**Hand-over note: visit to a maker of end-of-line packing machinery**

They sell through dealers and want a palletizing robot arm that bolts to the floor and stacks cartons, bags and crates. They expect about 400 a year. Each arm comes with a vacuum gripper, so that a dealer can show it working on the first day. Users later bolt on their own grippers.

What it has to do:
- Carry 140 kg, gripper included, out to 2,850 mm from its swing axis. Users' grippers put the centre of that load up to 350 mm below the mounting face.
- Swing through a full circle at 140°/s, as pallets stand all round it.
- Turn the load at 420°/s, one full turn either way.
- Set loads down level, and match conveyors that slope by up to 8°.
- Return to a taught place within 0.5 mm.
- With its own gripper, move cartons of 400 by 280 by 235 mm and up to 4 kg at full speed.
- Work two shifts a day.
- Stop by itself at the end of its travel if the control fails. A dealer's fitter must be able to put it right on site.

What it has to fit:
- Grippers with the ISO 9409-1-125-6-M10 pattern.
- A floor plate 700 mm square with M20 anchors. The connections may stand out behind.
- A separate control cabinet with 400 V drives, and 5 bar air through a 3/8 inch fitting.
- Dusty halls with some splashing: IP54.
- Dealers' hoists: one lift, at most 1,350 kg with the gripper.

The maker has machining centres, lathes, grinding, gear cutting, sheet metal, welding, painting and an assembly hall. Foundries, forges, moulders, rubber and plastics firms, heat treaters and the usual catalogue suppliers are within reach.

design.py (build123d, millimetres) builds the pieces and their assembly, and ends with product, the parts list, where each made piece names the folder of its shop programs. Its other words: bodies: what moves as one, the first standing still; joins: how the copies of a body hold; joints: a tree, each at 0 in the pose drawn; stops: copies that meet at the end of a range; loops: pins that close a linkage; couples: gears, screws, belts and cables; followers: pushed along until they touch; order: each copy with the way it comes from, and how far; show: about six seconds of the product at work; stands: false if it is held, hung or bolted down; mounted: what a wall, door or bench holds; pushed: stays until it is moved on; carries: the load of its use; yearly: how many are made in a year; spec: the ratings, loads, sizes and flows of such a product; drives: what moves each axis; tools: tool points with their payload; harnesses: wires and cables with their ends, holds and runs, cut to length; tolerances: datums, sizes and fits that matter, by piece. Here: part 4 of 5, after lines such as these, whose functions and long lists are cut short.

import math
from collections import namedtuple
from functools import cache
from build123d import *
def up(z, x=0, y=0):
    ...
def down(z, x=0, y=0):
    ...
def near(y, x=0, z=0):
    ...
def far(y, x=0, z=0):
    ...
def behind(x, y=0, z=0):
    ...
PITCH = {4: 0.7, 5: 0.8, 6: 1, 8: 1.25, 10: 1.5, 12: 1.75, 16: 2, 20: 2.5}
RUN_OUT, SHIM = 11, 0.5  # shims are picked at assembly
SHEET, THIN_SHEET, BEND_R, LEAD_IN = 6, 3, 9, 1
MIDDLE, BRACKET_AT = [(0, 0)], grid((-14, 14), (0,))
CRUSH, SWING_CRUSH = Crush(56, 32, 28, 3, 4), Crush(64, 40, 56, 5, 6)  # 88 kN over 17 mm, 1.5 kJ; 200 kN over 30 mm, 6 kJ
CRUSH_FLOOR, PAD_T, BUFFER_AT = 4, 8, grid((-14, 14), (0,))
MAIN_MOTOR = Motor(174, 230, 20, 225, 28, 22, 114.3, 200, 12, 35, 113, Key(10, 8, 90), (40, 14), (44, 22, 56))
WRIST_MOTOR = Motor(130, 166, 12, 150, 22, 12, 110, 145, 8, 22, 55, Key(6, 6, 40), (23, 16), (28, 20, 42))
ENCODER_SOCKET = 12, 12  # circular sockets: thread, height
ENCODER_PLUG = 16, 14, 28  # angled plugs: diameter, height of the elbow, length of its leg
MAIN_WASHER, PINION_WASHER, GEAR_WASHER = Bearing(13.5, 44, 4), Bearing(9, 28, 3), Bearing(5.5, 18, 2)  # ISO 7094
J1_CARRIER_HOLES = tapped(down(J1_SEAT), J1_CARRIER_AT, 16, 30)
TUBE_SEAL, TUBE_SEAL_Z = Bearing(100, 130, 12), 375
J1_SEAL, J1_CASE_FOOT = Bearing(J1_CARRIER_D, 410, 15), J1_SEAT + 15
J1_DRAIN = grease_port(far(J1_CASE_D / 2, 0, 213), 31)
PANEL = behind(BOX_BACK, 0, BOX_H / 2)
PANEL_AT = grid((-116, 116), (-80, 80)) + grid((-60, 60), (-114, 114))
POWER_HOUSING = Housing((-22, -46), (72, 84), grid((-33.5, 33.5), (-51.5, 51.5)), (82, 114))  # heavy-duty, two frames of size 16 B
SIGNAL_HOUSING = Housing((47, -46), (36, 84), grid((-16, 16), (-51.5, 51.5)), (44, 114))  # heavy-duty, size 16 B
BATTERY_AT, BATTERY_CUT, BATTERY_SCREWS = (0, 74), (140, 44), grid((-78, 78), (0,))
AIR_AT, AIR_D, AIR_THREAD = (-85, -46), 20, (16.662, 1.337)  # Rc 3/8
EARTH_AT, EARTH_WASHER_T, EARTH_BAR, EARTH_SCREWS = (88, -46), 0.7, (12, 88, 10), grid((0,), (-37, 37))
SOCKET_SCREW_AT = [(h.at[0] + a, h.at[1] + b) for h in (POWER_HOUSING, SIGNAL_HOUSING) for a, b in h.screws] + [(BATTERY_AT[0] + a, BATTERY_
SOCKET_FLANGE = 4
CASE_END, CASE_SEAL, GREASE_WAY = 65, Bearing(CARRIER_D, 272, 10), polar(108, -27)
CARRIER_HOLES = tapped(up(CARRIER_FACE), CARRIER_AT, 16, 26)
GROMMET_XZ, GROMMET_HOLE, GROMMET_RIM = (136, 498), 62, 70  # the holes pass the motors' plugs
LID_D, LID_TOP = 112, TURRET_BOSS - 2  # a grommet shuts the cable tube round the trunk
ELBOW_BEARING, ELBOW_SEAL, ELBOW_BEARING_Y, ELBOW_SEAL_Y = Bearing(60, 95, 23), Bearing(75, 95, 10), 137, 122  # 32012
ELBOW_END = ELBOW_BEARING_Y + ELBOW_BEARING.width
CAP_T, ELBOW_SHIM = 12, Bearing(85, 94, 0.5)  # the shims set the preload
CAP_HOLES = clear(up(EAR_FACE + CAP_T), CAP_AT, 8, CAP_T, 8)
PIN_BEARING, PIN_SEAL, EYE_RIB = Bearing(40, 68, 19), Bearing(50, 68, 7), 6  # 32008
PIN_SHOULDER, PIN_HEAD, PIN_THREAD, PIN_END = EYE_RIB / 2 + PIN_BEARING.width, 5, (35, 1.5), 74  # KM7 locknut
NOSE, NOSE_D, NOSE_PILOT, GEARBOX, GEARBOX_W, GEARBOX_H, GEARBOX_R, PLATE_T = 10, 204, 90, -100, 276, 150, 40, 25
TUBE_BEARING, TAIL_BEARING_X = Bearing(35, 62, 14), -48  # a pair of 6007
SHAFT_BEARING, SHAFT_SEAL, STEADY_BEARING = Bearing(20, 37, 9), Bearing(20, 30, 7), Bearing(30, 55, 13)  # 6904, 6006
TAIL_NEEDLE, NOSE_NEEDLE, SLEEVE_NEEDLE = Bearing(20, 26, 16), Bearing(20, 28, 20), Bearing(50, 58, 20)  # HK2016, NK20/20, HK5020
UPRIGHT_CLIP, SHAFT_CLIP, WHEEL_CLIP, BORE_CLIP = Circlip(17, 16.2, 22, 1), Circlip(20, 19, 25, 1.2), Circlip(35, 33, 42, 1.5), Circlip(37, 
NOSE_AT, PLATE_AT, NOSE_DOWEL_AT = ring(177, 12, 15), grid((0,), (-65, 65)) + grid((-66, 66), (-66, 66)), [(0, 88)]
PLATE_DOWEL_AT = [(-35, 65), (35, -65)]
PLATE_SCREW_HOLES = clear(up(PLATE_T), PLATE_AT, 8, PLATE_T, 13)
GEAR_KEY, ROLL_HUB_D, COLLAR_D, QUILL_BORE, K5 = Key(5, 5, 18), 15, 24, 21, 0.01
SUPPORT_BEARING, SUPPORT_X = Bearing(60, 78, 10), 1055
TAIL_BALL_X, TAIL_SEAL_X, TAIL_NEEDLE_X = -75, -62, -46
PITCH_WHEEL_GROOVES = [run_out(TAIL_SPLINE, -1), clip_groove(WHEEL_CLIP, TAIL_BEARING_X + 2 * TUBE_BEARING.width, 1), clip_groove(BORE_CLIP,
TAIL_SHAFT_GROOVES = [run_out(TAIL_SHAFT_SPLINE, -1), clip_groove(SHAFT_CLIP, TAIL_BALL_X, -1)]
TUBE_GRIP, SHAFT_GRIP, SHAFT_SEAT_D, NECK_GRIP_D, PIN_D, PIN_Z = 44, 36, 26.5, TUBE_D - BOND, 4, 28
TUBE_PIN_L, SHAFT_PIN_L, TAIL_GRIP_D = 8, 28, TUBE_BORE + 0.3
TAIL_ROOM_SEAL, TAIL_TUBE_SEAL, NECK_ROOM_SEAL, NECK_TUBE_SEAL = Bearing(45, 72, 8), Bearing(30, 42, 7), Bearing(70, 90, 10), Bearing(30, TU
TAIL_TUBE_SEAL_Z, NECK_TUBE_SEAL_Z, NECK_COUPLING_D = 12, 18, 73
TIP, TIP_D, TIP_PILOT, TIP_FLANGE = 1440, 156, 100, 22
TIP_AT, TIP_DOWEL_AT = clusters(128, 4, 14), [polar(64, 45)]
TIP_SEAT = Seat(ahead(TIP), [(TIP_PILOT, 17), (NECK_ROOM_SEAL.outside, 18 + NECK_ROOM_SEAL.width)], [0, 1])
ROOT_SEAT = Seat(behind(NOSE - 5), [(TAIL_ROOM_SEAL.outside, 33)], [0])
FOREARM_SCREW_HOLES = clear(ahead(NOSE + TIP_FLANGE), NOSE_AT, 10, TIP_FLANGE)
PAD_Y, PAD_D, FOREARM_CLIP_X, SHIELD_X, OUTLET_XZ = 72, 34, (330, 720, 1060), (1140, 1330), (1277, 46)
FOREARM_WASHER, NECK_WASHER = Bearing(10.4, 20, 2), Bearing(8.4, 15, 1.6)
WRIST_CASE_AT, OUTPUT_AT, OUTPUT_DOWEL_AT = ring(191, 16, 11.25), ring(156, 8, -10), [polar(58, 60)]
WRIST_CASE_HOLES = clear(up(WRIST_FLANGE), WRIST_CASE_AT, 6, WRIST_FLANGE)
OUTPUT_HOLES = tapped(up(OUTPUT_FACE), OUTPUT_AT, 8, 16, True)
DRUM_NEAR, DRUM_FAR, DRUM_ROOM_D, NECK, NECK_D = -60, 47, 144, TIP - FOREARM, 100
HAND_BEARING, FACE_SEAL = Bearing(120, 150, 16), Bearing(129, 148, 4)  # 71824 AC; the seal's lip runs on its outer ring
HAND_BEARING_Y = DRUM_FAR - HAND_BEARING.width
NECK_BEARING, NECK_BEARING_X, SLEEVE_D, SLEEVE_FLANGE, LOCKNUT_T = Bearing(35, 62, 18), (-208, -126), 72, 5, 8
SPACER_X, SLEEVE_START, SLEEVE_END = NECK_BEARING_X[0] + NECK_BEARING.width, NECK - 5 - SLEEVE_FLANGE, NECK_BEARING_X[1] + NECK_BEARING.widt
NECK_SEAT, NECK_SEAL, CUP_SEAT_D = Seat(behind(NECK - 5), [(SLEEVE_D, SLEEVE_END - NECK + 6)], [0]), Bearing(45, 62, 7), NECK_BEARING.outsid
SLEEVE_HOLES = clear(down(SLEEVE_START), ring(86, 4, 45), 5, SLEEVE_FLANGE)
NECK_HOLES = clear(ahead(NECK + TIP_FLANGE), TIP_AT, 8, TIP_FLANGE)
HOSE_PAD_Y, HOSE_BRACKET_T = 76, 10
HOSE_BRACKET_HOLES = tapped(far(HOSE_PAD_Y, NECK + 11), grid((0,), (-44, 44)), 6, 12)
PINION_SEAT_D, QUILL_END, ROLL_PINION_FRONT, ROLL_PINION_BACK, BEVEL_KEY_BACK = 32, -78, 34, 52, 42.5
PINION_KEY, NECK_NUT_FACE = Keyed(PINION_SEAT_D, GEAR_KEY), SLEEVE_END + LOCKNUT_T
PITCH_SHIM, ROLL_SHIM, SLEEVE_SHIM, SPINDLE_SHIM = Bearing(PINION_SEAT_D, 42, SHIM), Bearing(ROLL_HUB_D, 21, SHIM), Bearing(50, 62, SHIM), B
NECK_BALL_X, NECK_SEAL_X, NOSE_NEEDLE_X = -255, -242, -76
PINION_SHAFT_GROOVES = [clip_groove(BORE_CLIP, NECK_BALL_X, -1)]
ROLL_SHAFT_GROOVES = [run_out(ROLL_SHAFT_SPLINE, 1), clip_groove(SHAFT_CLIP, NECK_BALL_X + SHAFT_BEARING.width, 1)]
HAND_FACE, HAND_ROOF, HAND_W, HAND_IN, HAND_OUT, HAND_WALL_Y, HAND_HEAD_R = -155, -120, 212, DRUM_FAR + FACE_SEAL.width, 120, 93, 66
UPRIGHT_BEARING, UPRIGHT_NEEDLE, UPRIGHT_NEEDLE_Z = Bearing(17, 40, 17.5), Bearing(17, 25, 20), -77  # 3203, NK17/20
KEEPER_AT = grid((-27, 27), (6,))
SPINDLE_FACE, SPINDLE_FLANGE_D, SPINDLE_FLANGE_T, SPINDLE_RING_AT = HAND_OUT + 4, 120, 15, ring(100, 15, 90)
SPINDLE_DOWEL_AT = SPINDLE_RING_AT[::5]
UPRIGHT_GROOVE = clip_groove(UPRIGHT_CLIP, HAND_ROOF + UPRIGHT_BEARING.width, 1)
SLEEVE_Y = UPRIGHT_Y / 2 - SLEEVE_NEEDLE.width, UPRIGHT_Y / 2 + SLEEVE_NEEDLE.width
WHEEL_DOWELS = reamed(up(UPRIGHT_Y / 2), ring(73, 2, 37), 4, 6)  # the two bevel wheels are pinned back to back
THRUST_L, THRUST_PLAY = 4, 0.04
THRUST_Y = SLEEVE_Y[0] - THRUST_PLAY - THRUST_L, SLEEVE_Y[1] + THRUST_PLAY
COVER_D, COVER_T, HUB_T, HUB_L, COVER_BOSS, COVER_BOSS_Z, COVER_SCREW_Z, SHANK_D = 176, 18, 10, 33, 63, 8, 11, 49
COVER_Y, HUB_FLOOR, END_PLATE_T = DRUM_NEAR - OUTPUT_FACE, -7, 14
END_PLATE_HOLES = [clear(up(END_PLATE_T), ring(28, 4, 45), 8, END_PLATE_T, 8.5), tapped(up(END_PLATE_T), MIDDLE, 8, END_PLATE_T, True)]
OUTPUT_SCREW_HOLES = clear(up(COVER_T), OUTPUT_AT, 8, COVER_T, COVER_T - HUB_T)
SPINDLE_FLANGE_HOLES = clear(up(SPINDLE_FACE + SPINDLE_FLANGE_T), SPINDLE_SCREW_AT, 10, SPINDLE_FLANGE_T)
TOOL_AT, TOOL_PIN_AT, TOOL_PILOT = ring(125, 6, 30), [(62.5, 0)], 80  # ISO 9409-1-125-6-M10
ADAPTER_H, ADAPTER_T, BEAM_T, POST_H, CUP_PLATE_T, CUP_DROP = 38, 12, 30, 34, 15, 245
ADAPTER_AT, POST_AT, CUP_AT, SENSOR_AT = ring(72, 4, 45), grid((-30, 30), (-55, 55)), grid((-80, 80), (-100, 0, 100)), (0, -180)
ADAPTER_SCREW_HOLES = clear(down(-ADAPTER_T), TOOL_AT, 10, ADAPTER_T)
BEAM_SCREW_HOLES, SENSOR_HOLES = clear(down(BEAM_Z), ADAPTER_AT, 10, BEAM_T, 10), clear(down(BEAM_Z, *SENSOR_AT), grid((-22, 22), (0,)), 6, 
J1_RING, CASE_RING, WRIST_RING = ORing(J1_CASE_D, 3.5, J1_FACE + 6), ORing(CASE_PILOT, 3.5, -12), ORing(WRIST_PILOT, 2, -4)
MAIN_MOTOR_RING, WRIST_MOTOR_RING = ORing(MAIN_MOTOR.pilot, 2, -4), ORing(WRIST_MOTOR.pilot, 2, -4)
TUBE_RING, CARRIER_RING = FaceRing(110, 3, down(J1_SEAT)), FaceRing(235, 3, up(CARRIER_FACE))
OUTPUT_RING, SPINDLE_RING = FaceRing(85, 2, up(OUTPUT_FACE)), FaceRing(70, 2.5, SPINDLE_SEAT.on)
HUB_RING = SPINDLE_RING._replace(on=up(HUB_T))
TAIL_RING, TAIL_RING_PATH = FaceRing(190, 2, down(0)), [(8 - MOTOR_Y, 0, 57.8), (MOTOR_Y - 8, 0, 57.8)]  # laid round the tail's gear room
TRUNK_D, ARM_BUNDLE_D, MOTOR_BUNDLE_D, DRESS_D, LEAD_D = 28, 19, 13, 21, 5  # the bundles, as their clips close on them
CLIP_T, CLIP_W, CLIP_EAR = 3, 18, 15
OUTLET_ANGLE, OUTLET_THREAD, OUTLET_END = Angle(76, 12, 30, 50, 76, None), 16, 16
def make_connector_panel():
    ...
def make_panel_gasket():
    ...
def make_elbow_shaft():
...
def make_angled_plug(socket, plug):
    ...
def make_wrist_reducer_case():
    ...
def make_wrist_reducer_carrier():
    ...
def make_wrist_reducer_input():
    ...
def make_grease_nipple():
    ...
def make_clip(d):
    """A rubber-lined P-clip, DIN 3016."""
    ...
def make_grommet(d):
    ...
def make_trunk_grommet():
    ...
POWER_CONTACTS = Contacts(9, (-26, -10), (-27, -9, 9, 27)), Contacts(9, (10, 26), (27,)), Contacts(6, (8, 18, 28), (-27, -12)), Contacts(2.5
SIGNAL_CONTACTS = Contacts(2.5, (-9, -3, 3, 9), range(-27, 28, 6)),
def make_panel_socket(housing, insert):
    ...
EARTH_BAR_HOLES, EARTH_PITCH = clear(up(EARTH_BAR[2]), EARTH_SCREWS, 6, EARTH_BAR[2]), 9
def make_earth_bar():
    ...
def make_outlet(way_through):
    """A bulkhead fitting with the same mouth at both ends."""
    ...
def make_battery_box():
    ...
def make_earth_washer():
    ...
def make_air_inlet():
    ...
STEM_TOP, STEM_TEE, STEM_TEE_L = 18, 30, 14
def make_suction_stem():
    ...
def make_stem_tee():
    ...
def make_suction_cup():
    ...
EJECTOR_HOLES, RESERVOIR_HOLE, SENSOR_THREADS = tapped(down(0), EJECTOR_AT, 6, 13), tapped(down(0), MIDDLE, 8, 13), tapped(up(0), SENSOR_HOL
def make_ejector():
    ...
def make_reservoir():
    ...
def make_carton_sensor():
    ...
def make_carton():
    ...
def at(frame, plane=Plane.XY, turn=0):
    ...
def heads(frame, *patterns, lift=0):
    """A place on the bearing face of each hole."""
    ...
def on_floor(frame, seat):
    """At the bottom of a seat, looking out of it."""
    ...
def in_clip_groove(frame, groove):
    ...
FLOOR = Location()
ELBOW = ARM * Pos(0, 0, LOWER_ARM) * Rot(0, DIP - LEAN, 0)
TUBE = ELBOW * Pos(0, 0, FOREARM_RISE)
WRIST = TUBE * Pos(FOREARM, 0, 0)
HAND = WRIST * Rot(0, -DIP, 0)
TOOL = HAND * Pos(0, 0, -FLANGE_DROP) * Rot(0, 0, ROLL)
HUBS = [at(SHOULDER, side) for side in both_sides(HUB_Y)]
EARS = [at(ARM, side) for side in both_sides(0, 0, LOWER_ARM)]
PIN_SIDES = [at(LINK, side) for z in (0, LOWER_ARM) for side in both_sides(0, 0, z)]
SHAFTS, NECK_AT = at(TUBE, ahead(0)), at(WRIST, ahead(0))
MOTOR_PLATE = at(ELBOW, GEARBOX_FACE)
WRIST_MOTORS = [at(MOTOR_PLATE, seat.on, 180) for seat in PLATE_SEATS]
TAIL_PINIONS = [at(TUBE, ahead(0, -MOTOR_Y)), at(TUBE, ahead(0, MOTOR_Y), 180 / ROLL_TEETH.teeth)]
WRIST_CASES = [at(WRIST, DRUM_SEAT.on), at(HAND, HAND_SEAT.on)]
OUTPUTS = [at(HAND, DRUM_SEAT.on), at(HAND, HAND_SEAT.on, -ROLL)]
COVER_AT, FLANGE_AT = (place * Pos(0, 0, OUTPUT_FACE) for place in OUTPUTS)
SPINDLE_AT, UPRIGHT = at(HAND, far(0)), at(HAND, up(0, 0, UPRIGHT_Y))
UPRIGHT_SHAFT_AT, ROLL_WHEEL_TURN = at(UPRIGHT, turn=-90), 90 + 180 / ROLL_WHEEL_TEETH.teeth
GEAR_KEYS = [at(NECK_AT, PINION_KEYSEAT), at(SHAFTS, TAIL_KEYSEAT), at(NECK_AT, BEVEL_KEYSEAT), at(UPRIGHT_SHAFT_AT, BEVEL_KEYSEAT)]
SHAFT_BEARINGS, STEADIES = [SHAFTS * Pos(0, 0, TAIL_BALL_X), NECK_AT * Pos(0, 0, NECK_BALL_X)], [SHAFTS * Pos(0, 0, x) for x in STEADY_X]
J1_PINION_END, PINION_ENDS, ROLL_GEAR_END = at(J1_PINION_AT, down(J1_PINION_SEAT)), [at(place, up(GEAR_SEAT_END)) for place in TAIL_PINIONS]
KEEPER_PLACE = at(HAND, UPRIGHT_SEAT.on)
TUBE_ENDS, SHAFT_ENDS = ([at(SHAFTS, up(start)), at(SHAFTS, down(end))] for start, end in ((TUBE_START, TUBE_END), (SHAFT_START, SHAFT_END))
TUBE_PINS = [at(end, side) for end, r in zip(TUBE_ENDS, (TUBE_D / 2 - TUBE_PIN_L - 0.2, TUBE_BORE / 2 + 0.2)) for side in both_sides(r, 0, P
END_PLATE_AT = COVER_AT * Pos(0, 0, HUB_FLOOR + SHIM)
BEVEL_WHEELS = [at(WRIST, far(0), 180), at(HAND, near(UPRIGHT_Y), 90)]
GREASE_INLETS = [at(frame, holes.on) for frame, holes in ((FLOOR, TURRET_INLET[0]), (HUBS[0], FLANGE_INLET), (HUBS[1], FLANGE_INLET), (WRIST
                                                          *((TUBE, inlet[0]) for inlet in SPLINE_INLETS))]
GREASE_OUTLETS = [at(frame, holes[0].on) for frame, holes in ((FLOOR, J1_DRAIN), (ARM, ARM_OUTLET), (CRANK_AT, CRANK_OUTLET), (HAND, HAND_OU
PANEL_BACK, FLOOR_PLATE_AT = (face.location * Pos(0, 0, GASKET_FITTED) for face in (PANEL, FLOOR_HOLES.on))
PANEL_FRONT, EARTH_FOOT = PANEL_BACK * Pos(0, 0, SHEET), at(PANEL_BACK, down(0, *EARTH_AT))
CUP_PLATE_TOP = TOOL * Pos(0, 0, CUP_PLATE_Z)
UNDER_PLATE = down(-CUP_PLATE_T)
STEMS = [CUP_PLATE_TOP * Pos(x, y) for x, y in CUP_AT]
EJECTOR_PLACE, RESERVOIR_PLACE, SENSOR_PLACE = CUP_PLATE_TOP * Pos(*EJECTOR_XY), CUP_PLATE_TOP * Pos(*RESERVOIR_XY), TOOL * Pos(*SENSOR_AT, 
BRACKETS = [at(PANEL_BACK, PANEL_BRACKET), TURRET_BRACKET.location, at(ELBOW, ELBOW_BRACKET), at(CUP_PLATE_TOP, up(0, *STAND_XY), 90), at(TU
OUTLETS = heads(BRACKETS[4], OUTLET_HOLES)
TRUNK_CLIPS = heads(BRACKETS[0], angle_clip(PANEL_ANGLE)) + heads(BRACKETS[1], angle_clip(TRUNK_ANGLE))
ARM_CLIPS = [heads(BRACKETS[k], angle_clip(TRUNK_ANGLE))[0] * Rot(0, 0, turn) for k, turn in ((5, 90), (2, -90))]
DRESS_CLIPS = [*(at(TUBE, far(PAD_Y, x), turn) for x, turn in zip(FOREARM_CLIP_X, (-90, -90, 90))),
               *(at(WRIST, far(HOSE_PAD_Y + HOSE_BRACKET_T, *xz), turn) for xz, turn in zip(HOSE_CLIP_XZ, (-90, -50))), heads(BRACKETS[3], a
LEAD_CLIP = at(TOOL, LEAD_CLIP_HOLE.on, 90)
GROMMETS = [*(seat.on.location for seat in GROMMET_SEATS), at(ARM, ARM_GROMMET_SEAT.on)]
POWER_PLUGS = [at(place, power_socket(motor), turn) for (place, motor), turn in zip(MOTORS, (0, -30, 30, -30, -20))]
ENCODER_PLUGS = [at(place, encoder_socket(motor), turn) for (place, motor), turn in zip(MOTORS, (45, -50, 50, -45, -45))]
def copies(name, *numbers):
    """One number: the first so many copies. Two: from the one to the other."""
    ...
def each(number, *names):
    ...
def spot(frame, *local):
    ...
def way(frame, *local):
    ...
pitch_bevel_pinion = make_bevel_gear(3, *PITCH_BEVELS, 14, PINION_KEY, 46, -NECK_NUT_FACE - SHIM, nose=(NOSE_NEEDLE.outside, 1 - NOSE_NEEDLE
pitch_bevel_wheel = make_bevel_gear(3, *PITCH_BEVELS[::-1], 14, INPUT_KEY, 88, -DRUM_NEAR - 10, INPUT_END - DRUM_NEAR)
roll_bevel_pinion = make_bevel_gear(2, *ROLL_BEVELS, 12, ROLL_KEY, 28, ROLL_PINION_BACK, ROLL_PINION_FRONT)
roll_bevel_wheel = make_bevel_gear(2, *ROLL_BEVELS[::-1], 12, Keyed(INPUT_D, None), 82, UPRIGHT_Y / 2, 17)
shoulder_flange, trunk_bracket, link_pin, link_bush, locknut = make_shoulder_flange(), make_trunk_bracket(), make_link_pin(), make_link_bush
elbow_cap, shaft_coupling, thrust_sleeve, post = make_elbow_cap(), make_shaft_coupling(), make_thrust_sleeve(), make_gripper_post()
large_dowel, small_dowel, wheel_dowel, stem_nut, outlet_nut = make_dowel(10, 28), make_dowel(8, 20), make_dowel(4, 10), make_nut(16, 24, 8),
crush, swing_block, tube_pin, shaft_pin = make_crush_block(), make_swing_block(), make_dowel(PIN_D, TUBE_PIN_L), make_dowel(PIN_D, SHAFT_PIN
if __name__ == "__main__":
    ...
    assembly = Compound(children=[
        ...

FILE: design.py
        *[place * Pos(0, 0, EYE_RIB / 2) * make_outer_ring(PIN_BEARING) for place in PIN_SIDES],  # Link bearing outer
        *[place * Pos(0, 0, PIN_SHOULDER) * make_lip_seal(PIN_SEAL) for place in PIN_SIDES],  # Link seal
        ELBOW * make_elbow_housing(),  # Elbow housing-1
        EARS[0] * make_elbow_shaft(),  # Elbow shaft-1
        EARS[1] * make_elbow_spacer(),  # Elbow spacer-1
        *[place * Pos(0, 0, ELBOW_SEAL_Y) * make_lip_seal(ELBOW_SEAL) for place in EARS],  # Elbow seal
        *[place * Pos(0, 0, ELBOW_BEARING_Y) * make_inner_ring(ELBOW_BEARING) for place in EARS],  # Elbow bearing inner
        *[place * Pos(0, 0, ELBOW_BEARING_Y) * make_outer_ring(ELBOW_BEARING) for place in EARS],  # Elbow bearing outer
        *[place * Pos(0, 0, ELBOW_END) * make_flat_ring(ELBOW_SHIM) for place in EARS],  # Elbow shim
        *[place * elbow_cap for place in EARS],  # Elbow cap
        *[place * make_screw(8, 20) for ear in EARS for place in heads(ear, CAP_HOLES)],  # Cap screw
        TUBE * make_forearm(),  # Forearm-1
        *[place * make_flat_ring(FOREARM_WASHER) for place in heads(TUBE, FOREARM_SCREW_HOLES)],  # Forearm washer
        *[place * make_screw(10, 40) for place in heads(TUBE, FOREARM_SCREW_HOLES, lift=FOREARM_WASHER.width)],  # Forearm screw
        SHAFTS * Pos(*NOSE_DOWEL_AT[0], NOSE - 10) * small_dowel,  # Small dowel-1
        SHAFTS * Pos(*TIP_DOWEL_AT[0], TIP - 10) * small_dowel,  # Small dowel-2
        *[MOTOR_PLATE * Pos(x, y, -10) * small_dowel for x, y in PLATE_DOWEL_AT],  # Small dowel
        *[place * Pos(*OUTPUT_DOWEL_AT[0], -11) * small_dowel for place in (COVER_AT, FLANGE_AT)],  # Small dowel
        MOTOR_PLATE * make_motor_plate(),  # Motor plate-1
        *[place * make_screw(8, 25) for place in heads(MOTOR_PLATE, PLATE_SCREW_HOLES)],  # Plate screw
        *[place * make_motor_stator(WRIST_MOTOR) for place in WRIST_MOTORS],  # Wrist motor stator
        *[at(place, down(GEARBOX - PLATE_T)) * make_motor_rotor(WRIST_MOTOR) for place in TAIL_PINIONS],  # Wrist motor rotor
        *[place * make_motor_brake(WRIST_MOTOR) for place in WRIST_MOTORS],  # Wrist motor brake
        *[place * make_motor_encoder(WRIST_MOTOR) for place in WRIST_MOTORS],  # Wrist motor encoder
        *[place * make_motor_cap(WRIST_MOTOR) for place in WRIST_MOTORS],  # Wrist motor cap
        *[place * Pos(0, 0, WRIST_MOTOR_RING.z) * make_o_ring(WRIST_MOTOR_RING) for place in WRIST_MOTORS],  # Wrist motor O-ring
        *[place * make_screw(8, 25) for motor in WRIST_MOTORS for place in heads(motor, motor_holes(WRIST_MOTOR))],  # Wrist motor screw
        TAIL_PINIONS[0] * make_pitch_pinion(),  # Pitch pinion-1
        TAIL_PINIONS[1] * make_roll_pinion(),  # Roll pinion-1
        *[place * make_flat_ring(PINION_WASHER) for place in PINION_ENDS],  # Pinion washer
        *[place * Pos(0, 0, PINION_WASHER.width) * make_screw(8, 20) for place in PINION_ENDS],  # Pinion screw
        SHAFTS * make_pitch_wheel(),  # Pitch wheel-1
        SHAFTS * make_roll_gear(),  # Roll gear-1
        ROLL_GEAR_END * make_flat_ring(GEAR_WASHER),  # Gear washer-1
        ROLL_GEAR_END * Pos(0, 0, GEAR_WASHER.width) * make_screw(5, 12),  # Gear screw-1
        SHAFTS * make_tail_shaft(),  # Tail shaft-1
        SHAFTS * make_tail_sleeve(),  # Tail sleeve-1
        SHAFTS * make_drive_tube(),  # Drive tube-1
        SHAFTS * make_drive_shaft(),  # Drive shaft-1
        TUBE_ENDS[0] * make_tail_coupling(),  # Tail coupling-1
        TUBE_ENDS[1] * make_neck_coupling(),  # Neck coupling-1
        *[place * shaft_coupling for place in SHAFT_ENDS],  # Shaft coupling
        *[place * tube_pin for place in TUBE_PINS],  # Tube pin
        *[at(place, far(-SHAFT_PIN_L / 2, 0, PIN_Z)) * shaft_pin for place in SHAFT_ENDS],  # Shaft pin
        SHAFTS * Pos(0, 0, SUPPORT_X) * make_inner_ring(SUPPORT_BEARING),  # Support bearing inner-1
        SHAFTS * Pos(0, 0, SUPPORT_X) * make_outer_ring(SUPPORT_BEARING),  # Support bearing outer-1
        on_floor(TUBE, ROOT_SEAT) * make_lip_seal(TAIL_ROOM_SEAL),  # Tail room seal-1
        on_floor(TUBE, TIP_SEAT) * make_lip_seal(NECK_ROOM_SEAL),  # Neck room seal-1
        at(TUBE_ENDS[0], down(TAIL_TUBE_SEAL_Z + TAIL_TUBE_SEAL.width)) * make_lip_seal(TAIL_TUBE_SEAL),  # Tail tube seal-1
        at(TUBE_ENDS[1], down(NECK_TUBE_SEAL_Z)) * make_lip_seal(NECK_TUBE_SEAL),  # Neck tube seal-1
        *[place * make_inner_ring(STEADY_BEARING) for place in STEADIES],  # Steady bearing inner
        *[place * make_outer_ring(STEADY_BEARING) for place in STEADIES],  # Steady bearing outer
        *[place * make_key(GEAR_KEY) for place in GEAR_KEYS],  # Gear key
        *[SHAFTS * Pos(0, 0, TAIL_BEARING_X + step) * make_inner_ring(TUBE_BEARING) for step in (0, TUBE_BEARING.width)],  # Tube bearing inner
        *[SHAFTS * Pos(0, 0, TAIL_BEARING_X + step) * make_outer_ring(TUBE_BEARING) for step in (0, TUBE_BEARING.width)],  # Tube bearing outer
        *[place * make_inner_ring(SHAFT_BEARING) for place in SHAFT_BEARINGS],  # Shaft bearing inner
        *[place * make_outer_ring(SHAFT_BEARING) for place in SHAFT_BEARINGS],  # Shaft bearing outer
        *[place * make_lip_seal(SHAFT_SEAL) for place in (at(SHAFTS, down(TAIL_SEAL_X + SHAFT_SEAL.width)), at(NECK_AT, up(NECK_SEAL_X)))],  # Shaft seal
        SHAFTS * Pos(0, 0, TAIL_NEEDLE_X) * make_needle_bearing(TAIL_NEEDLE),  # Tail needle bearing-1
        NECK_AT * Pos(0, 0, NOSE_NEEDLE_X) * make_needle_bearing(NOSE_NEEDLE),  # Nose needle bearing-1
        in_clip_groove(SHAFTS, PITCH_WHEEL_GROOVES[1]) * make_circlip(WHEEL_CLIP),  # Wheel circlip-1
        *[in_clip_groove(frame, grooves[-1]) * make_circlip(BORE_CLIP) for frame, grooves in ((SHAFTS, PITCH_WHEEL_GROOVES), (NECK_AT, PINION_SHAFT_GROOVES))],  # Bore circlip
        *[in_clip_groove(frame, grooves[-1]) * make_circlip(SHAFT_CLIP) for frame, grooves in ((SHAFTS, TAIL_SHAFT_GROOVES), (NECK_AT, ROLL_SHAFT_GROOVES))],  # Shaft circlip
        WRIST * make_wrist_housing(),  # Wrist housing-1
        *[place * make_flat_ring(NECK_WASHER) for place in heads(WRIST, NECK_HOLES)],  # Neck washer
        *[place * make_screw(8, 40) for place in heads(WRIST, NECK_HOLES, lift=NECK_WASHER.width)],  # Neck screw
        NECK_AT * make_pinion_shaft(),  # Pinion shaft-1
        NECK_AT * make_neck_sleeve(),  # Neck sleeve-1
        *[place * make_screw(5, 16) for place in heads(NECK_AT, SLEEVE_HOLES)],  # Sleeve screw
        *[NECK_AT * Pos(0, 0, x) * make_inner_ring(NECK_BEARING) for x in NECK_BEARING_X],  # Neck bearing inner
        *[NECK_AT * Pos(0, 0, x) * make_outer_ring(NECK_BEARING) for x in NECK_BEARING_X],  # Neck bearing outer
        NECK_AT * make_neck_spacer(),  # Neck spacer-1
        NECK_AT * Pos(0, 0, SLEEVE_END) * locknut,  # Locknut-3
        NECK_AT * Pos(0, 0, SLEEVE_START + 1) * make_lip_seal(NECK_SEAL),  # Neck seal-1
        NECK_AT * make_roll_shaft(),  # Roll shaft-1
        NECK_AT * Pos(0, 0, NECK_NUT_FACE) * make_flat_ring(PITCH_SHIM),  # Pitch shim-1
        *[place * Pos(0, 0, -ROLL_PINION_BACK - SHIM) * make_flat_ring(ROLL_SHIM) for place in (NECK_AT, UPRIGHT)],  # Roll shim
        at(WRIST, behind(0), 180) * pitch_bevel_pinion,  # Pitch bevel pinion-1
        at(WRIST, near(0)) * pitch_bevel_wheel,  # Pitch bevel wheel-1
        at(WRIST, behind(0), 180) * roll_bevel_pinion,  # Roll bevel pinion-1
        at(UPRIGHT, down(0), 90) * roll_bevel_pinion,  # Roll bevel pinion-2
        *[place * roll_bevel_wheel for place in BEVEL_WHEELS],  # Roll bevel wheel
        *[place * wheel_dowel for place in heads(BEVEL_WHEELS[0], WHEEL_DOWELS, lift=-5)],  # Wheel dowel
        *[place * make_wrist_reducer_case() for place in WRIST_CASES],  # Wrist reducer case
        *[place * make_wrist_reducer_carrier() for place in OUTPUTS],  # Wrist reducer carrier
        *[place * make_wrist_reducer_input() for place in (WRIST_CASES[0], at(WRIST_CASES[1], turn=-ROLL_WHEEL_TURN))],  # Wrist reducer input
        *[place * Pos(0, 0, WRIST_RING.z) * make_o_ring(WRIST_RING) for place in WRIST_CASES],  # Wrist O-ring
        *[place * make_screw(6, 45) for case in WRIST_CASES for place in heads(case, WRIST_CASE_HOLES)],  # Wrist case screw
        COVER_AT * make_wrist_cover(),  # Wrist cover-1
        COVER_AT * make_spindle_hub(),  # Spindle hub-1
        FLANGE_AT * make_tool_flange(),  # Tool flange-1
        *[place * make_screw(8, 25) for disc in (COVER_AT, FLANGE_AT) for place in heads(disc, OUTPUT_SCREW_HOLES)],  # Output screw
        SPINDLE_AT * make_pitch_spindle(),  # Pitch spindle-1
        *[place * make_screw(10, 35) for place in heads(SPINDLE_AT, SPINDLE_FLANGE_HOLES)],  # Spindle screw
        *[SPINDLE_AT * Pos(x, y, SPINDLE_FACE - 14) * large_dowel for x, y in SPINDLE_DOWEL_AT],  # Large dowel
        END_PLATE_AT * make_end_plate(),  # End plate-1
        *[place * make_screw(8, 20) for place in heads(END_PLATE_AT, END_PLATE_HOLES[0])],  # End plate screw
        COVER_AT * Pos(0, 0, COVER_SCREW_Z) * make_screw(8, 16),  # Cover screw-1
        COVER_AT * Pos(0, 0, HUB_FLOOR) * make_flat_ring(SPINDLE_SHIM),  # Spindle shim-1
        SPINDLE_AT * make_spindle_collar(),  # Spindle collar-1
        SPINDLE_AT * make_bevel_sleeve(),  # Bevel sleeve-1
        *[SPINDLE_AT * Pos(0, 0, y) * make_needle_bearing(SLEEVE_NEEDLE) for y in (SLEEVE_Y[0], SLEEVE_Y[1] - SLEEVE_NEEDLE.width)],  # Sleeve needle bearing
        *[SPINDLE_AT * Pos(0, 0, y) * thrust_sleeve for y in THRUST_Y],  # Thrust sleeve
        SPINDLE_AT * Pos(0, 0, THRUST_Y[1] + THRUST_L) * make_flat_ring(SLEEVE_SHIM),  # Sleeve shim-1
        SPINDLE_AT * Pos(0, 0, HAND_BEARING_Y) * make_inner_ring(HAND_BEARING),  # Hand bearing inner-1
        SPINDLE_AT * Pos(0, 0, HAND_BEARING_Y) * make_outer_ring(HAND_BEARING),  # Hand bearing outer-1
        SPINDLE_AT * Pos(0, 0, DRUM_FAR) * make_face_seal(),  # Face seal-1
        HAND * make_hand_housing(),  # Hand housing-1
        UPRIGHT_SHAFT_AT * make_upright_shaft(),  # Upright shaft-1
        UPRIGHT * Pos(0, 0, HAND_ROOF) * make_inner_ring(UPRIGHT_BEARING),  # Upright bearing inner-1
        UPRIGHT * Pos(0, 0, HAND_ROOF) * make_outer_ring(UPRIGHT_BEARING),  # Upright bearing outer-1
        UPRIGHT * Pos(0, 0, UPRIGHT_NEEDLE_Z) * make_needle_bearing(UPRIGHT_NEEDLE, oversize=0),  # Upright needle bearing-1
        in_clip_groove(UPRIGHT, UPRIGHT_GROOVE) * make_circlip(UPRIGHT_CLIP),  # Upright circlip-1
        KEEPER_PLACE * make_bearing_keeper(),  # Bearing keeper-1
        *[KEEPER_PLACE * Pos(x, y, THIN_SHEET) * make_screw(6, 12) for x, y in KEEPER_AT],  # Keeper screw
        at(HAND, turn=ROLL_WHEEL_TURN) * make_roll_wheel(),  # Roll wheel-1
        *[place * make_grease_nipple() for place in GREASE_INLETS],  # Grease nipple
        *[place * Pos(0, 0, -1) * make_set_screw(8, 8) for place in GREASE_OUTLETS],  # Drain plug
        in_groove(TUBE_RING) * make_o_ring(TUBE_RING),  # Tube O-ring-1
        *[place * in_groove(CARRIER_RING) * make_o_ring(CARRIER_RING) for place in HUBS],  # Carrier O-ring
        *[place * in_groove(OUTPUT_RING) * make_o_ring(OUTPUT_RING) for place in OUTPUTS],  # Output O-ring
        HAND * in_groove(SPINDLE_RING) * make_o_ring(SPINDLE_RING),  # Spindle O-ring-1
        COVER_AT * in_groove(HUB_RING) * make_o_ring(SPINDLE_RING),  # Spindle O-ring-2
        MOTOR_PLATE * in_groove(TAIL_RING) * make_tail_o_ring(),  # Tail O-ring-1
        PANEL.location * make_panel_gasket(),  # Panel gasket-1
        PANEL_BACK * make_connector_panel(),  # Connector panel-1

        *[PANEL_FRONT * Pos(x, y) * make_screw(6, 20) for x, y in PANEL_AT],  # Panel screw
        PANEL_FRONT * Pos(*POWER_HOUSING.at) * make_panel_socket(POWER_HOUSING, POWER_CONTACTS),  # Power socket-1
        PANEL_FRONT * Pos(*SIGNAL_HOUSING.at) * make_panel_socket(SIGNAL_HOUSING, SIGNAL_CONTACTS),  # Signal socket-1
        PANEL_FRONT * Pos(*BATTERY_AT) * make_battery_box(),  # Battery box-1
        *[PANEL_FRONT * Pos(x, y, SOCKET_FLANGE) * make_screw(4, 10) for x, y in SOCKET_SCREW_AT],  # Socket screw
        PANEL_FRONT * Pos(*AIR_AT) * make_air_inlet(),  # Air inlet-1
        at(PANEL_BACK, down(0, *AIR_AT)) * make_nut(AIR_D, 24, 6),  # Air inlet nut-1
        EARTH_FOOT * make_earth_bar(),  # Earth bar-1
        *[place * make_earth_washer() for place in heads(EARTH_FOOT, EARTH_BAR_HOLES)],  # Earth washer
        *[place * make_screw(6, 16) for place in heads(EARTH_FOOT, EARTH_BAR_HOLES, lift=EARTH_WASHER_T)],  # Earth screw
        BRACKETS[0] * make_panel_bracket(),  # Panel bracket-1
        *[place * trunk_bracket for place in (*BRACKETS[1:3], BRACKETS[5])],  # Trunk bracket
        BRACKETS[3] * make_hose_stand(),  # Hose stand-1
        BRACKETS[4] * make_outlet_bracket(),  # Outlet bracket-1
        OUTLETS[0] * make_outlet(5),  # Air outlet-1
        OUTLETS[1] * make_outlet(0),  # Signal outlet-1
        *[at(place, down(-SHEET)) * outlet_nut for place in OUTLETS],  # Outlet nut
        *[place * Pos(x, y, SHEET) * make_screw(6, 12) for place in BRACKETS[::4] for x, y in BRACKET_AT],  # Short bracket screw
        *[place * Pos(x, y, SHEET) * make_screw(6, 16) for place in (*BRACKETS[1:4], BRACKETS[5]) for x, y in BRACKET_AT],  # Bracket screw
        at(TUBE, near(PAD_Y + SHEET)) * make_cable_shield(),  # Cable shield-1
        *[at(TUBE, far(PAD_Y + SHEET, x)) * make_screw(6, 16) for x in SHIELD_X],  # Shield screw
        at(WRIST, near(HOSE_PAD_Y + HOSE_BRACKET_T)) * make_hose_bracket(),  # Hose bracket-1
        *[place * make_screw(6, 20) for place in heads(WRIST, HOSE_BRACKET_HOLES, lift=HOSE_BRACKET_T)],  # Hose bracket screw
        *[place * make_clip(TRUNK_D) for place in TRUNK_CLIPS],  # Trunk clip
        *[place * make_clip(ARM_BUNDLE_D) for place in ARM_CLIPS],  # Arm clip
        *[place * make_clip(DRESS_D) for place in DRESS_CLIPS],  # Dress clip
        LEAD_CLIP * make_clip(LEAD_D),  # Lead clip-1
        *[place * Pos(0, 0, CLIP_T) * make_screw(6, 10) for place in (*TRUNK_CLIPS, *ARM_CLIPS, *DRESS_CLIPS, LEAD_CLIP)],  # Clip screw
        *[place * make_grommet(MOTOR_BUNDLE_D) for place in GROMMETS[:2]],  # Cheek grommet
        GROMMETS[2] * make_grommet(ARM_BUNDLE_D),  # Arm grommet-1
        FLOOR * make_trunk_grommet(),  # Trunk grommet-1
        *[place * make_angled_plug(MAIN_MOTOR.socket, MAIN_MOTOR.plug) for place in POWER_PLUGS[:3]],  # Main motor plug
        *[place * make_angled_plug(WRIST_MOTOR.socket, WRIST_MOTOR.plug) for place in POWER_PLUGS[3:]],  # Wrist motor plug
        *[place * make_angled_plug(ENCODER_SOCKET, ENCODER_PLUG) for place in ENCODER_PLUGS],  # Encoder plug
        TOOL * make_gripper_adapter(),  # Gripper adapter-1
        TOOL * Pos(*TOOL_PIN_AT[0], -11) * large_dowel,  # Large dowel-6
        *[place * make_screw(10, 25) for place in heads(TOOL, ADAPTER_SCREW_HOLES)],  # Adapter screw
        TOOL * make_gripper_beam(),  # Gripper beam-1
        *[place * make_screw(10, 40) for place in heads(TOOL, BEAM_SCREW_HOLES)],  # Beam screw
        *[CUP_PLATE_TOP * Pos(x, y) * post for x, y in POST_AT],  # Gripper post
        CUP_PLATE_TOP * Pos(0, 0, -CUP_PLATE_T) * make_cup_plate(),  # Cup plate-1
        *[at(CUP_PLATE_TOP * Pos(x, y), UNDER_PLATE) * make_screw(8, 65) for x, y in POST_AT],  # Post screw
        *[place * make_suction_stem() for place in STEMS],  # Suction stem
        *[place * make_suction_cup() for place in STEMS],  # Suction cup
        *[place * make_stem_tee() for place in STEMS],  # Stem tee
        *[place * stem_nut for place in STEMS],  # Stem nut
        EJECTOR_PLACE * make_ejector(),  # Ejector-1
        *[place * make_screw(6, 25) for place in heads(EJECTOR_PLACE, EJECTOR_HOLES, lift=CUP_PLATE_T)],  # Ejector screw
        RESERVOIR_PLACE * make_reservoir(),  # Reservoir-1
        at(RESERVOIR_PLACE, UNDER_PLATE) * make_screw(8, 25),  # Reservoir screw-1
        SENSOR_PLACE * make_carton_sensor(),  # Carton sensor-1
        *[place * make_screw(6, 40) for place in heads(SENSOR_PLACE, SENSOR_THREADS, lift=BEAM_T)],  # Sensor screw
        TOOL * Pos(0, 0, -CUP_DROP) * make_carton(),  # Carton-1
    ])

# ================================================================ product
YELLOW, DARK, BLACK = "#f0dc1e paint", "#38383c paint", "#131318 paint"
IRON, ALLOY, BAR, GEAR_STEEL, SHAFT_STEEL, PLATE_STEEL = "ductile iron", "aluminium A356", "aluminium 6061-T6", "case-hardening steel 16MnCr5", "alloy steel 42CrMo4", "mild steel S235"
SOFT_BAR = "aluminium 5052-H32"  # folds without tearing


def made(material, finish, *names):
    return {name: {"folder": name.lower().replace(" ", "_"), "material": material, "finish": finish} for name in names}


def unit(name, finish, grams, material="steel", **more):
    return {"bought": name, "finish": finish, "material": material, "grams": grams, **more}


def thread(d, pitch, place, length, male=False):
    return {"male": male, "d": d, "pitch": pitch, "from": spot(place), "to": spot(place, 0, 0, -length)}


def threads(holes):
    return [thread(holes.d, PITCH[holes.d], place, holes.depth) for place in heads(FLOOR, holes)]


def socket_thread(motor, *where):
    return thread(motor.socket[0], 1.5 if motor.socket[0] > 30 else 1, *where)


def servo(name, motor, sold_as, grams):
    return {f"{name} stator": unit(sold_as, BLACK, grams[0], threads=[socket_thread(motor, power_socket(motor).location, 10, True)]),
            f"{name} rotor": unit(sold_as, "steel", grams[1], threads=threads(shaft_thread(motor))), f"{name} brake": unit(sold_as, "zinc steel", grams[2]), f"{name} encoder": unit(sold_as, "green plastic", grams[3], "PBT-GF30"),
            f"{name} cap": unit(sold_as, "#d8231c plastic", grams[4], "PBT-GF30", threads=[thread(ENCODER_SOCKET[0], 1, encoder_socket(motor).location, 10, True)])}


def bearing(name, sold_as, grams):
    return {f"{name} inner": unit(sold_as, "steel", round(0.35 * grams)), f"{name} outer": unit(sold_as, "steel", round(0.65 * grams))}


def rubber(name, grams):
    return unit(name, "black rubber", grams, "rubber NBR")


def sizes(size):
    return " x ".join(f"{v:g}" for v in size)


def lip_seal(size, grams):
    return rubber(f"radial lip seal {sizes(size)}", grams)


def flat_ring(name, size, finish="steel"):
    return unit(f"{name}, {sizes(size)}", finish, round(0.00785 * math.pi / 4 * (size.outside ** 2 - size.bore ** 2) * size.width, 1))


def circlip(clip, grams):
    return unit(f"circlip DIN {472 if clip.groove > clip.seat else 471}, {clip.seat} x {clip.width}", "blackened steel", grams, "spring steel", flexible=True)


def o_ring(size):
    return {"bought": f"ORING {ring_bore(size)}x{size.cord}", "material": "rubber NBR"}


TURRET_REDUCER = "hollow two-stage cycloidal reducer with main bearings, 37:1, 4900 N m"
SHOULDER_REDUCER = "two-stage cycloidal reducer with main bearings, size 500, 4900 N m (J2 192:1, J3 170:1)"
WRIST_REDUCER = "hollow cycloidal reducer with main bearings and output seal, 490 N m (J4 32.5:1, J5 19:1)"
SUCTION = "suction cup 46 mm on a sprung stem M16, with a flow check valve"
# Screws from M8 up are class 12.9; all screws and set screws take threadlocker, and those that enter a gear room, with plugs and nipples, thread sealant
# Those in aluminium are tightened as class 8.8: neck 22 N m (16 kN), forearm and spindle 48 N m (27 kN).
SCREWS = {"Base": "M16x60", "Floor": "M6x16", "Dog": "M12x30", "Spare": "M6x10", "Buffer": "M6x12", "Turret": "M12x65", "Turret pinion": "M12x25", "Main motor": "M12x40", "Hub": "M12x50", "Cheek": "M12x35", "Carrier": "M16x45",
          "Cap": "M8x20", "Forearm": "M10x40", "Plate": "M8x25", "Wrist motor": "M8x25", "Pinion": "M8x20", "Gear": "M5x12", "Neck": "M8x40", "Wrist case": "M6x45", "Output": "M8x25",
          "Spindle": "M10x35", "End plate": "M8x20", "Cover": "M8x16", "Sleeve": "M5x16", "Keeper": "M6x12", "Panel": "M6x20", "Socket": "M4x10", "Earth": "M6x16",
          "Short bracket": "M6x12", "Bracket": "M6x16", "Shield": "M6x16", "Hose bracket": "M6x20", "Clip": "M6x10",
          "Adapter": "M10x25", "Beam": "M10x40", "Post": "M8x65", "Ejector": "M6x25", "Reservoir": "M8x25", "Sensor": "M6x40"}
PIECES = {
    **made(IRON, DARK, "Base"),
    **made(IRON, YELLOW, "Turret", "Shoulder flange", "Lower arm", "Crank", "Rear link", "Elbow housing"),
    **made(ALLOY, YELLOW, "Forearm", "Wrist housing", "Hand housing"),  # A356-T6: the foundry's heat treatment is no step of the programs
    # The gears at motor speed are finish-hobbed in heat-treated steel from their ground seats, and gas-nitrided with no quench; the hardener does that, outside the programs
    **made(SHAFT_STEEL, "steel", "Centre gear", "Turret pinion", "Pitch pinion", "Roll pinion", "Pitch wheel", "Roll gear"),
    # The flanks of the hand's pair, at 7 m/s, stay as hobbed and hardened, with backlash for the quench
    **made(GEAR_STEEL, "steel", "Upright shaft", "Roll wheel"),
    **made(SHAFT_STEEL, "steel", "Elbow shaft", "Pinion shaft", "Tail shaft", "Roll shaft", "Tail coupling", "Neck coupling", "Shaft coupling", "End plate"),
    **made(SHAFT_STEEL, "blackened steel", "Pitch spindle", "Swing stop", "Swing pin", "Stop dog"),
    **made(SHAFT_STEEL, YELLOW, "Link pin", "Spindle hub"),
    **made("steel C45", YELLOW, "Wrist cover"),
    **made("steel C45", "steel", "Elbow spacer", "Bevel sleeve", "Spindle collar", "Neck sleeve", "Neck spacer"),
    **made("steel C45", "blackened steel", "Cable tube", "Link bush", "Tool flange"),
    **made("steel C45", BLACK, "Elbow cap"),
    **made(BAR, "aluminium", "Tail sleeve"),
    **made(SOFT_BAR, YELLOW, "Crush block"), **made(SOFT_BAR, DARK, "Swing block"),
    **made("structural steel S355", "steel", "Drive tube", "Drive shaft"),
    **made("rubber NBR", "black rubber", "Floor gasket", "Panel gasket"),
    **made("phosphor bronze", "bronze", "Thrust sleeve"),
    **made(PLATE_STEEL, YELLOW, "Cable shield", "Trunk bracket", "Outlet bracket"),
    **made("structural steel S355", YELLOW, "Hose bracket"),
    **made(PLATE_STEEL, "steel", "Bearing keeper"),
    **made(PLATE_STEEL, "zinc steel", "Connector panel", "Panel bracket", "Floor plate"),
    **made(PLATE_STEEL, BLACK, "Hose stand"),
    **made(BAR, YELLOW, "Motor plate"),
    **made(BAR, BLACK, "Gripper adapter", "Gripper beam", "Gripper post", "Cup plate"),
    **servo("Main motor", MAIN_MOTOR, "AC servo motor 400 V 5.5 kW, 30 N m at 20 A up to 1750 rpm, 4000 rpm at most, with 90 V brake, thermal protector and absolute encoder", (20500, 8500, 4200, 300, 300)),
    **servo("Wrist motor", WRIST_MOTOR, "AC servo motor 400 V 2.5 kW, 8 N m at 5.5 A up to 3000 rpm, 4000 rpm at most, with 90 V brake, thermal protector and absolute encoder", (5800, 2200, 1500, 250, 150)),
    "Turret reducer case": unit(TURRET_REDUCER, BLACK, 54000, threads=threads(J1_DRAIN[0])), "Turret reducer carrier": unit(TURRET_REDUCER, "steel", 88000, threads=threads(J1_CARRIER_HOLES)), "Turret reducer input": unit(TURRET_REDUCER, "steel", 3200),
    "Shoulder reducer case": unit(SHOULDER_REDUCER, BLACK, 20000), "Shoulder reducer carrier": unit(SHOULDER_REDUCER, "steel", 35300, threads=threads(CARRIER_HOLES)),
    "Shoulder reducer input": unit(SHOULDER_REDUCER, "steel", 1700),
    "Wrist reducer case": unit(WRIST_REDUCER, BLACK, 4500), "Wrist reducer carrier": unit(WRIST_REDUCER, "blackened steel", 8400, threads=threads(OUTPUT_HOLES)), "Wrist reducer input": unit(WRIST_REDUCER, "steel", 650),
    # The bevel gears come from the gear maker with bore, keyway and hub finished to these sizes.
    "Pitch bevel pinion": unit("stock bevel gear, module 3, 18 teeth, hardened, finish-bored", "steel", 340), "Pitch bevel wheel": unit("stock bevel gear, module 3, 45 teeth, hardened, finish-bored", "steel", 1200),
    "Roll bevel pinion": unit("stock bevel gear, module 2, 22 teeth, hardened, finish-bored", "steel", 120), "Roll bevel wheel": unit("stock bevel gear, module 2, 45 teeth, hardened, finish-bored", "steel", 310),
    **bearing("Centre bearing", "deep groove ball bearing 6824, 120 x 150 x 16", 570), **bearing("Link bearing", "tapered roller bearing 32008, 40 x 68 x 19", 280),
    **bearing("Elbow bearing", "tapered roller bearing 32012, 60 x 95 x 23", 590), **bearing("Tube bearing", "sealed ball bearing 6007, 35 x 62 x 14", 155),
    **bearing("Upright bearing", "double-row angular contact bearing 3203, 17 x 40 x 17.5", 96), **bearing("Hand bearing", "sealed angular contact bearing 71824 AC, 120 x 150 x 16", 550),
    **bearing("Shaft bearing", "deep groove ball bearing 6904, 20 x 37 x 9", 37), **bearing("Steady bearing", "sealed ball bearing 6006, 30 x 55 x 13", 116),
    **bearing("Neck bearing", "tapered roller bearing 32007, 35 x 62 x 18", 225), **bearing("Support bearing", "sealed ball bearing 6812, 60 x 78 x 10", 105),
    "Tail needle bearing": unit("sealed drawn cup needle bearing HK2016", "steel", 18), "Nose needle bearing": unit("needle bearing NK20/20", "steel", 35),
    "Upright needle bearing": unit("needle bearing NK17/20", "steel", 30), "Sleeve needle bearing": unit("drawn cup needle bearing HK5020", "steel", 70),
    "Tube seal": lip_seal(TUBE_SEAL, 90), "Turret seal": lip_seal(J1_SEAL, 520), "Shoulder seal": lip_seal(CASE_SEAL, 160), "Link seal": lip_seal(PIN_SEAL, 18), "Elbow seal": lip_seal(ELBOW_SEAL, 40),
    "Tail room seal": lip_seal(TAIL_ROOM_SEAL, 30), "Neck room seal": lip_seal(NECK_ROOM_SEAL, 38), "Tail tube seal": lip_seal(TAIL_TUBE_SEAL, 8), "Neck tube seal": lip_seal(NECK_TUBE_SEAL, 18),
    "Neck seal": lip_seal(NECK_SEAL, 17), "Shaft seal": lip_seal(SHAFT_SEAL, 5), "Face seal": rubber(f"axial lip seal on a press-fit steel case, {sizes(FACE_SEAL)}", 30),
    "Turret O-ring": o_ring(J1_RING), "Shoulder O-ring": o_ring(CASE_RING), "Wrist O-ring": o_ring(WRIST_RING), "Main motor O-ring": o_ring(MAIN_MOTOR_RING), "Wrist motor O-ring": o_ring(WRIST_MOTOR_RING),
    "Tube O-ring": o_ring(TUBE_RING), "Carrier O-ring": o_ring(CARRIER_RING), "Output O-ring": o_ring(OUTPUT_RING), "Spindle O-ring": o_ring(SPINDLE_RING), "Tail O-ring": rubber("O-ring cord 2 mm, spliced to 603 long", 2),
    "Elbow shim": flat_ring("peelable shim ring", ELBOW_SHIM),
    **{f"{name} shim": flat_ring("shim ring DIN 988", size) for name, size in (("Pitch", PITCH_SHIM), ("Roll", ROLL_SHIM), ("Sleeve", SLEEVE_SHIM), ("Spindle", SPINDLE_SHIM))},
    **{f"{name} washer": flat_ring("extra large washer ISO 7094", size) for name, size in (("Turret pinion", MAIN_WASHER), ("Pinion", PINION_WASHER), ("Gear", GEAR_WASHER))},
    "Forearm washer": {"bought": "ISO7089 M10", "finish": "blackened steel"}, "Neck washer": flat_ring("small washer ISO 7092, 300 HV", NECK_WASHER, "blackened steel"),
    "Upright circlip": circlip(UPRIGHT_CLIP, 0.8), "Shaft circlip": circlip(SHAFT_CLIP, 1.3), "Wheel circlip": circlip(WHEEL_CLIP, 4), "Bore circlip": circlip(BORE_CLIP, 3.7),
    **{name: unit(f"polyurethane pad, 92 Shore A, on a 3 mm steel back, cut to {sizes((*size[:2], PAD_T))}", "black rubber", grams, "TPU") for name, size, grams in (("Buffer", CRUSH, 46), ("Swing buffer", SWING_CRUSH, 67))},
    "Drain plug": {"bought": "ISO4026 M8x8"}, "Lift plug": unit("flush plastic screw plug M20", "#f0dc1e plastic", 3, "PA6", threads=[thread(20, PITCH[20], FLOOR, 12, True)]),
    **{f"{name} screw": {"bought": f"ISO4762 {size}", "finish": "blackened steel"} for name, size in SCREWS.items()},
    "Large dowel": {"bought": "ISO2338 10x28"}, "Small dowel": {"bought": "ISO2338 8x20"}, "Tube pin": {"bought": f"ISO2338 {PIN_D}x{TUBE_PIN_L}"}, "Shaft pin": {"bought": f"ISO2338 {PIN_D}x{SHAFT_PIN_L}"},
    "Stem nut": {"bought": "ISO4035 M16"}, "Wheel dowel": {"bought": "ISO2338 4x10"}, "Earth washer": unit("serrated lock washer DIN 6798 A 6.4", "zinc steel", 0.3),
    "Earth bar": unit("earth terminal bar, six ways of 10 mm2", "brass", 75, "brass"), "Gear key": unit(f"parallel key DIN 6885 A {sizes(GEAR_KEY)}", "steel", 3),
    "Locknut": unit("bearing locknut KM7, M35 x 1.5, self-locking", "steel", 70, threads=[thread(*PIN_THREAD, Pos(0, 0, LOCKNUT_T), LOCKNUT_T)]),
    "Grease nipple": unit("grease nipple DIN 71412 A M8", "zinc steel", 5, threads=[thread(8, PITCH[8], FLOOR, 6, True)]),
    "Power socket": unit("heavy-duty bulkhead socket with flange gasket, two frames 16 B, crimp modules of 10 x 70 A, 6 x 40 A and 12 x 10 A, 690 V, earthed frame", "grey paint", 620, "aluminium"),
    "Signal socket": unit("heavy-duty bulkhead socket with flange gasket, size 16 B, crimp insert of 40 x 10 A", "grey paint", 260, "aluminium"),
    "Battery box": unit("panel battery box with gasket and four D cells, 6 V, lid to the outside, 0.5 A resettable fuse", "black plastic", 720, "ABS"),
    **{f"{name} outlet": unit(sold_as, "nickel", 40, "brass", threads=[thread(OUTLET_THREAD, 1, FLOOR, SHEET + 8, True)])
       for name, sold_as in (("Air", "push-in bulkhead union for 8 mm hose"), ("Signal", "bulkhead feed-through M12, 8 pins"))},
    "Outlet nut": unit("bulkhead nut M16 x 1", "nickel", 5, "brass", threads=[thread(OUTLET_THREAD, 1, Pos(0, 0, 5), 5)]),
    "Air inlet": unit("bulkhead air fitting Rc 3/8 to 8 mm hose, with nut", "nickel", 60, "brass", threads=[thread(*AIR_THREAD, Pos(0, 0, 14), 11), thread(AIR_D, 1, FLOOR, 20, True)]),
    "Air inlet nut": unit("bulkhead nut M20 x 1", "nickel", 10, "brass", threads=[thread(AIR_D, 1, Pos(0, 0, 6), 6)]),
    **{f"{name} clip": unit(f"rubber-lined cable clip DIN 3016, {d} mm", finish, d) for name, d, finish in (("Trunk", TRUNK_D, "zinc steel"), ("Arm", ARM_BUNDLE_D, "zinc steel"), ("Dress", DRESS_D, YELLOW), ("Lead", LEAD_D, BLACK))},
    "Cheek grommet": rubber(f"split grommet {GROMMET_HOLE} x {MOTOR_BUNDLE_D}", 22), "Arm grommet": rubber(f"split grommet {GROMMET_HOLE} x {ARM_BUNDLE_D}", 17),
    "Trunk grommet": rubber(f"split sealing grommet {LID_D} x {TRUNK_D}", 95),
    "Main motor plug": unit("angled plug M40, 6 pins, 70 A, 630 V", "black plastic", 420, "zinc", threads=[socket_thread(MAIN_MOTOR, FLOOR, 8)]),
    "Wrist motor plug": unit("angled plug M23, 6 pins, 30 A, 630 V", "black plastic", 130, "zinc", threads=[socket_thread(WRIST_MOTOR, FLOOR, 8)]),
    "Encoder plug": unit("angled plug M12, 8 pins, screened", "black plastic", 30, "zinc", threads=[thread(ENCODER_SOCKET[0], 1, FLOOR, 8)]),
    "Suction stem": unit(SUCTION, "nickel", 170, "brass", threads=[thread(16, PITCH[16], Pos(0, 0, STEM_TOP), 30, True), thread(8, 1, Pos(0, 0, STEM_TOP), 9)]),
    "Stem tee": unit("push-in tee M8 x 1 for 6 mm hose", "black plastic", 8, "PBT-GF30", threads=[thread(8, 1, Pos(0, 0, STEM_TOP), 6, True)]), "Suction cup": unit(SUCTION, "grey rubber", 10, "rubber NBR"),
    "Ejector": unit("compact vacuum ejector 24 V with latching valve, non-return valve, filter and vacuum switch", "grey paint", 1100, "aluminium", threads=threads(EJECTOR_HOLES)),
    "Reservoir": unit("vacuum reservoir 0.1 l", BLACK, 160, "aluminium", threads=threads(RESERVOIR_HOLE)),
    "Carton sensor": unit("optical distance sensor 24 V", BLACK, 380, "aluminium", threads=threads(SENSOR_THREADS)),
    "Carton": unit("corrugated carton 400 x 280 x 235", "#c49a52 paint", 600, "card", prop=True),
}
PIECES["Link pin"]["threads"] = [thread(*PIN_THREAD, Pos(0, 0, PIN_END), 18, True)]


def motor_shell(name, k):
    return each(k, f"{name} stator", f"{name} brake", f"{name} encoder", f"{name} cap")


def buffers(first, last):
    return copies("Buffer", first, last) + copies("Crush block", first, last) + copies("Buffer screw", 2 * first - 1, 2 * last)


def pivot(k):
    """What turns with the link at its lower (1) or upper (2) pin, and what stays in the eye."""
    pair = 2 * k - 1, 2 * k
    return each(k, "Link pin", "Link bush", "Locknut") + copies("Link bearing inner", *pair), copies("Link bearing outer", *pair) + copies("Link seal", *pair)


POWER_PLUG_COPIES = copies("Main motor plug", 3) + copies("Wrist motor plug", 2)
BODIES = {
    "base": ["Base-1"],
    "swing stop": ["Swing stop-1"],
    "turret": [*each(1, "Turret", "Turret reducer case", "Turret O-ring", "Tube seal", "Turret seal", "Drain plug", "Trunk bracket", "Trunk grommet", "Stop dog"), *each(2, "Centre bearing outer", "Trunk clip", "Clip screw"),
               *(name for k in (1, 2, 3) for name in motor_shell("Main motor", k) + each(k, "Main motor O-ring", "Main motor plug", "Encoder plug", "Grease nipple")), *copies("Main motor screw", 12),
               *(name for k in (1, 2) for name in each(k, "Shoulder flange", "Shoulder reducer carrier", "Carrier O-ring", "Large dowel", "Cheek grommet", "Dog screw", "Spare screw")),
               *copies("Turret screw", 24), *copies("Cheek screw", 32), *copies("Carrier screw", 24), *copies("Bracket screw", 2), *copies("Lift plug", 4), *buffers(1, 4)],
    "centre gear": [*each(1, "Turret reducer input", "Centre gear"), *copies("Centre bearing inner", 2)],
    "J1 rotor": each(1, "Main motor rotor", "Turret pinion", "Turret pinion washer", "Turret pinion screw"),
    "J2 rotor": ["Main motor rotor-2", "Shoulder reducer input-1"],
    "J3 rotor": ["Main motor rotor-3", "Shoulder reducer input-2"],
    "lower arm": [*each(1, "Lower arm", "Shoulder reducer case", "Shoulder O-ring", "Shoulder seal", "Arm clip", "Arm grommet"), "Drain plug-2", "Clip screw-3", *copies("Hub screw", 24), *buffers(7, 7),
                  "Trunk bracket-3", *copies("Bracket screw", 7, 8), *copies("Elbow bearing outer", 2), *copies("Elbow seal", 2), *copies("Elbow shim", 2), *copies("Elbow cap", 2), *copies("Cap screw", 12)],
    "crank": ["Crank-1", *each(2, "Shoulder reducer case", "Shoulder O-ring", "Shoulder seal"), "Drain plug-3", *copies("Hub screw", 25, 48), *buffers(5, 6), *pivot(1)[1]],
    "rear link": ["Rear link-1", *pivot(1)[0], *pivot(2)[0]],
    "forearm": [*each(1, "Elbow housing", "Elbow shaft", "Elbow spacer", "Forearm", "Motor plate", "Wrist housing", "Wrist reducer case", "Wrist O-ring", "Hand bearing outer", "Cable shield", "Hose bracket"), *pivot(2)[1],
                *copies("Elbow bearing inner", 2), *copies("Forearm screw", 12), *copies("Forearm washer", 12), *copies("Small dowel", 4), *copies("Plate screw", 6), *copies("Tube bearing outer", 2),
                *each(1, "Support bearing outer", "Tail room seal", "Neck room seal", "Neck seal"), *copies("Neck bearing outer", 2), *copies("Sleeve screw", 4),
                *motor_shell("Wrist motor", 1), *motor_shell("Wrist motor", 2), *copies("Wrist motor O-ring", 2), *copies("Wrist motor screw", 8), *copies("Wrist motor plug", 2), *copies("Encoder plug", 4, 5),
                *copies("Neck screw", 16), *copies("Neck washer", 16), *copies("Wrist case screw", 16), *copies("Grease nipple", 4, 7), "Drain plug-5", *each(2, "Trunk bracket", "Arm clip"),
                *each(1, "Tail O-ring", "Tail sleeve", "Neck sleeve", "Outlet bracket", "Air outlet", "Signal outlet"), *copies("Outlet nut", 2), *copies("Bracket screw", 3, 4), *copies("Short bracket screw", 3, 4),
                *copies("Shield screw", 2), *copies("Hose bracket screw", 2), *copies("Dress clip", 5), *copies("Clip screw", 4, 9)],
    "hand": [*each(1, "Hand housing", "Hand bearing inner", "Face seal", "Wrist reducer carrier", "Spindle hub", "Wrist cover", "Pitch spindle", "Spindle collar", "Spindle shim", "Sleeve shim", "Output O-ring", "Cover screw"),
             *each(1, "Upright bearing outer", "Upright needle bearing", "Bearing keeper"), *each(2, "Wrist reducer case", "Wrist O-ring"), *copies("Output screw", 8), *copies("Spindle O-ring", 2),
             "End plate-1", *copies("End plate screw", 4), *copies("Large dowel", 3, 5),
             "Drain plug-4", "Small dowel-5", *copies("Spindle screw", 12), *copies("Thrust sleeve", 2), *copies("Keeper screw", 2), *copies("Wrist case screw", 17, 32)],
    "pitch input": each(1, "Wrist reducer input", "Pitch bevel wheel"),
    "pitch tube": [*each(1, "Drive tube", "Tail coupling", "Neck coupling", "Pitch wheel", "Wheel circlip", "Pinion shaft", "Pitch shim", "Pitch bevel pinion", "Gear key", "Tail needle bearing", "Nose needle bearing"),
                   *each(1, "Support bearing inner", "Tail tube seal", "Neck tube seal", "Neck spacer"), "Locknut-3", *copies("Tube pin", 4),
                   *(name for k in (1, 2) for name in each(k, "Tube bearing inner", "Neck bearing inner", "Shaft bearing outer", "Steady bearing outer", "Shaft seal", "Bore circlip"))],
    "J4 rotor": each(1, "Wrist motor rotor", "Pitch pinion", "Pinion washer", "Pinion screw"),
    "roll input": ["Wrist reducer input-2", "Roll wheel-1"],
    "upright shaft": [*each(1, "Upright shaft", "Upright bearing inner", "Upright circlip"), *each(2, "Roll bevel pinion", "Roll shim"), "Gear key-4"],
    "bevel sleeve": ["Bevel sleeve-1", *copies("Roll bevel wheel", 2), *copies("Wheel dowel", 2), *copies("Sleeve needle bearing", 2)],
    "roll shaft": [*each(1, "Drive shaft", "Tail shaft", "Roll shaft", "Roll gear", "Gear washer", "Gear screw", "Roll bevel pinion", "Roll shim"), *copies("Gear key", 2, 3),
                   *(name for k in (1, 2) for name in each(k, "Shaft coupling", "Shaft pin", "Shaft bearing inner", "Steady bearing inner", "Shaft circlip"))],
    "J5 rotor": ["Roll pinion-1", *each(2, "Wrist motor rotor", "Pinion washer", "Pinion screw")],
    "tool": [*each(1, "Tool flange", "Gripper adapter", "Gripper beam", "Cup plate", "Hose stand", "Ejector", "Reservoir", "Reservoir screw", "Carton sensor", "Carton"), "Wrist reducer carrier-2", "Output O-ring-2", "Large dowel-6",
             "Small dowel-6", *copies("Output screw", 9, 16), *copies("Adapter screw", 6), *copies("Beam screw", 4), *copies("Gripper post", 4), *copies("Post screw", 4), *copies("Suction stem", 6), *copies("Suction cup", 6),
             *copies("Stem nut", 6), *copies("Stem tee", 6), *copies("Ejector screw", 2), *copies("Sensor screw", 2), *copies("Bracket screw", 5, 6), "Dress clip-6", "Lead clip-1", *copies("Clip screw", 10, 11)],
}
UP, DOWN, NEAR, FAR, FRONT, REAR = [0, 0, 1], [0, 0, -1], [0, -1, 0], [0, 1, 0], [1, 0, 0], [-1, 0, 0]
FORE, AFT = way(TUBE, 1, 0, 0), way(TUBE, -1, 0, 0)


def hinge(name, on, moves, place, axis, **more):
    return {"name": name, "type": "hinge", "on": on, "moves": moves, "at": spot(place), "axis": axis, **more}


def idler(name, on, place, axis):
    return hinge(name, on, name, place, axis)
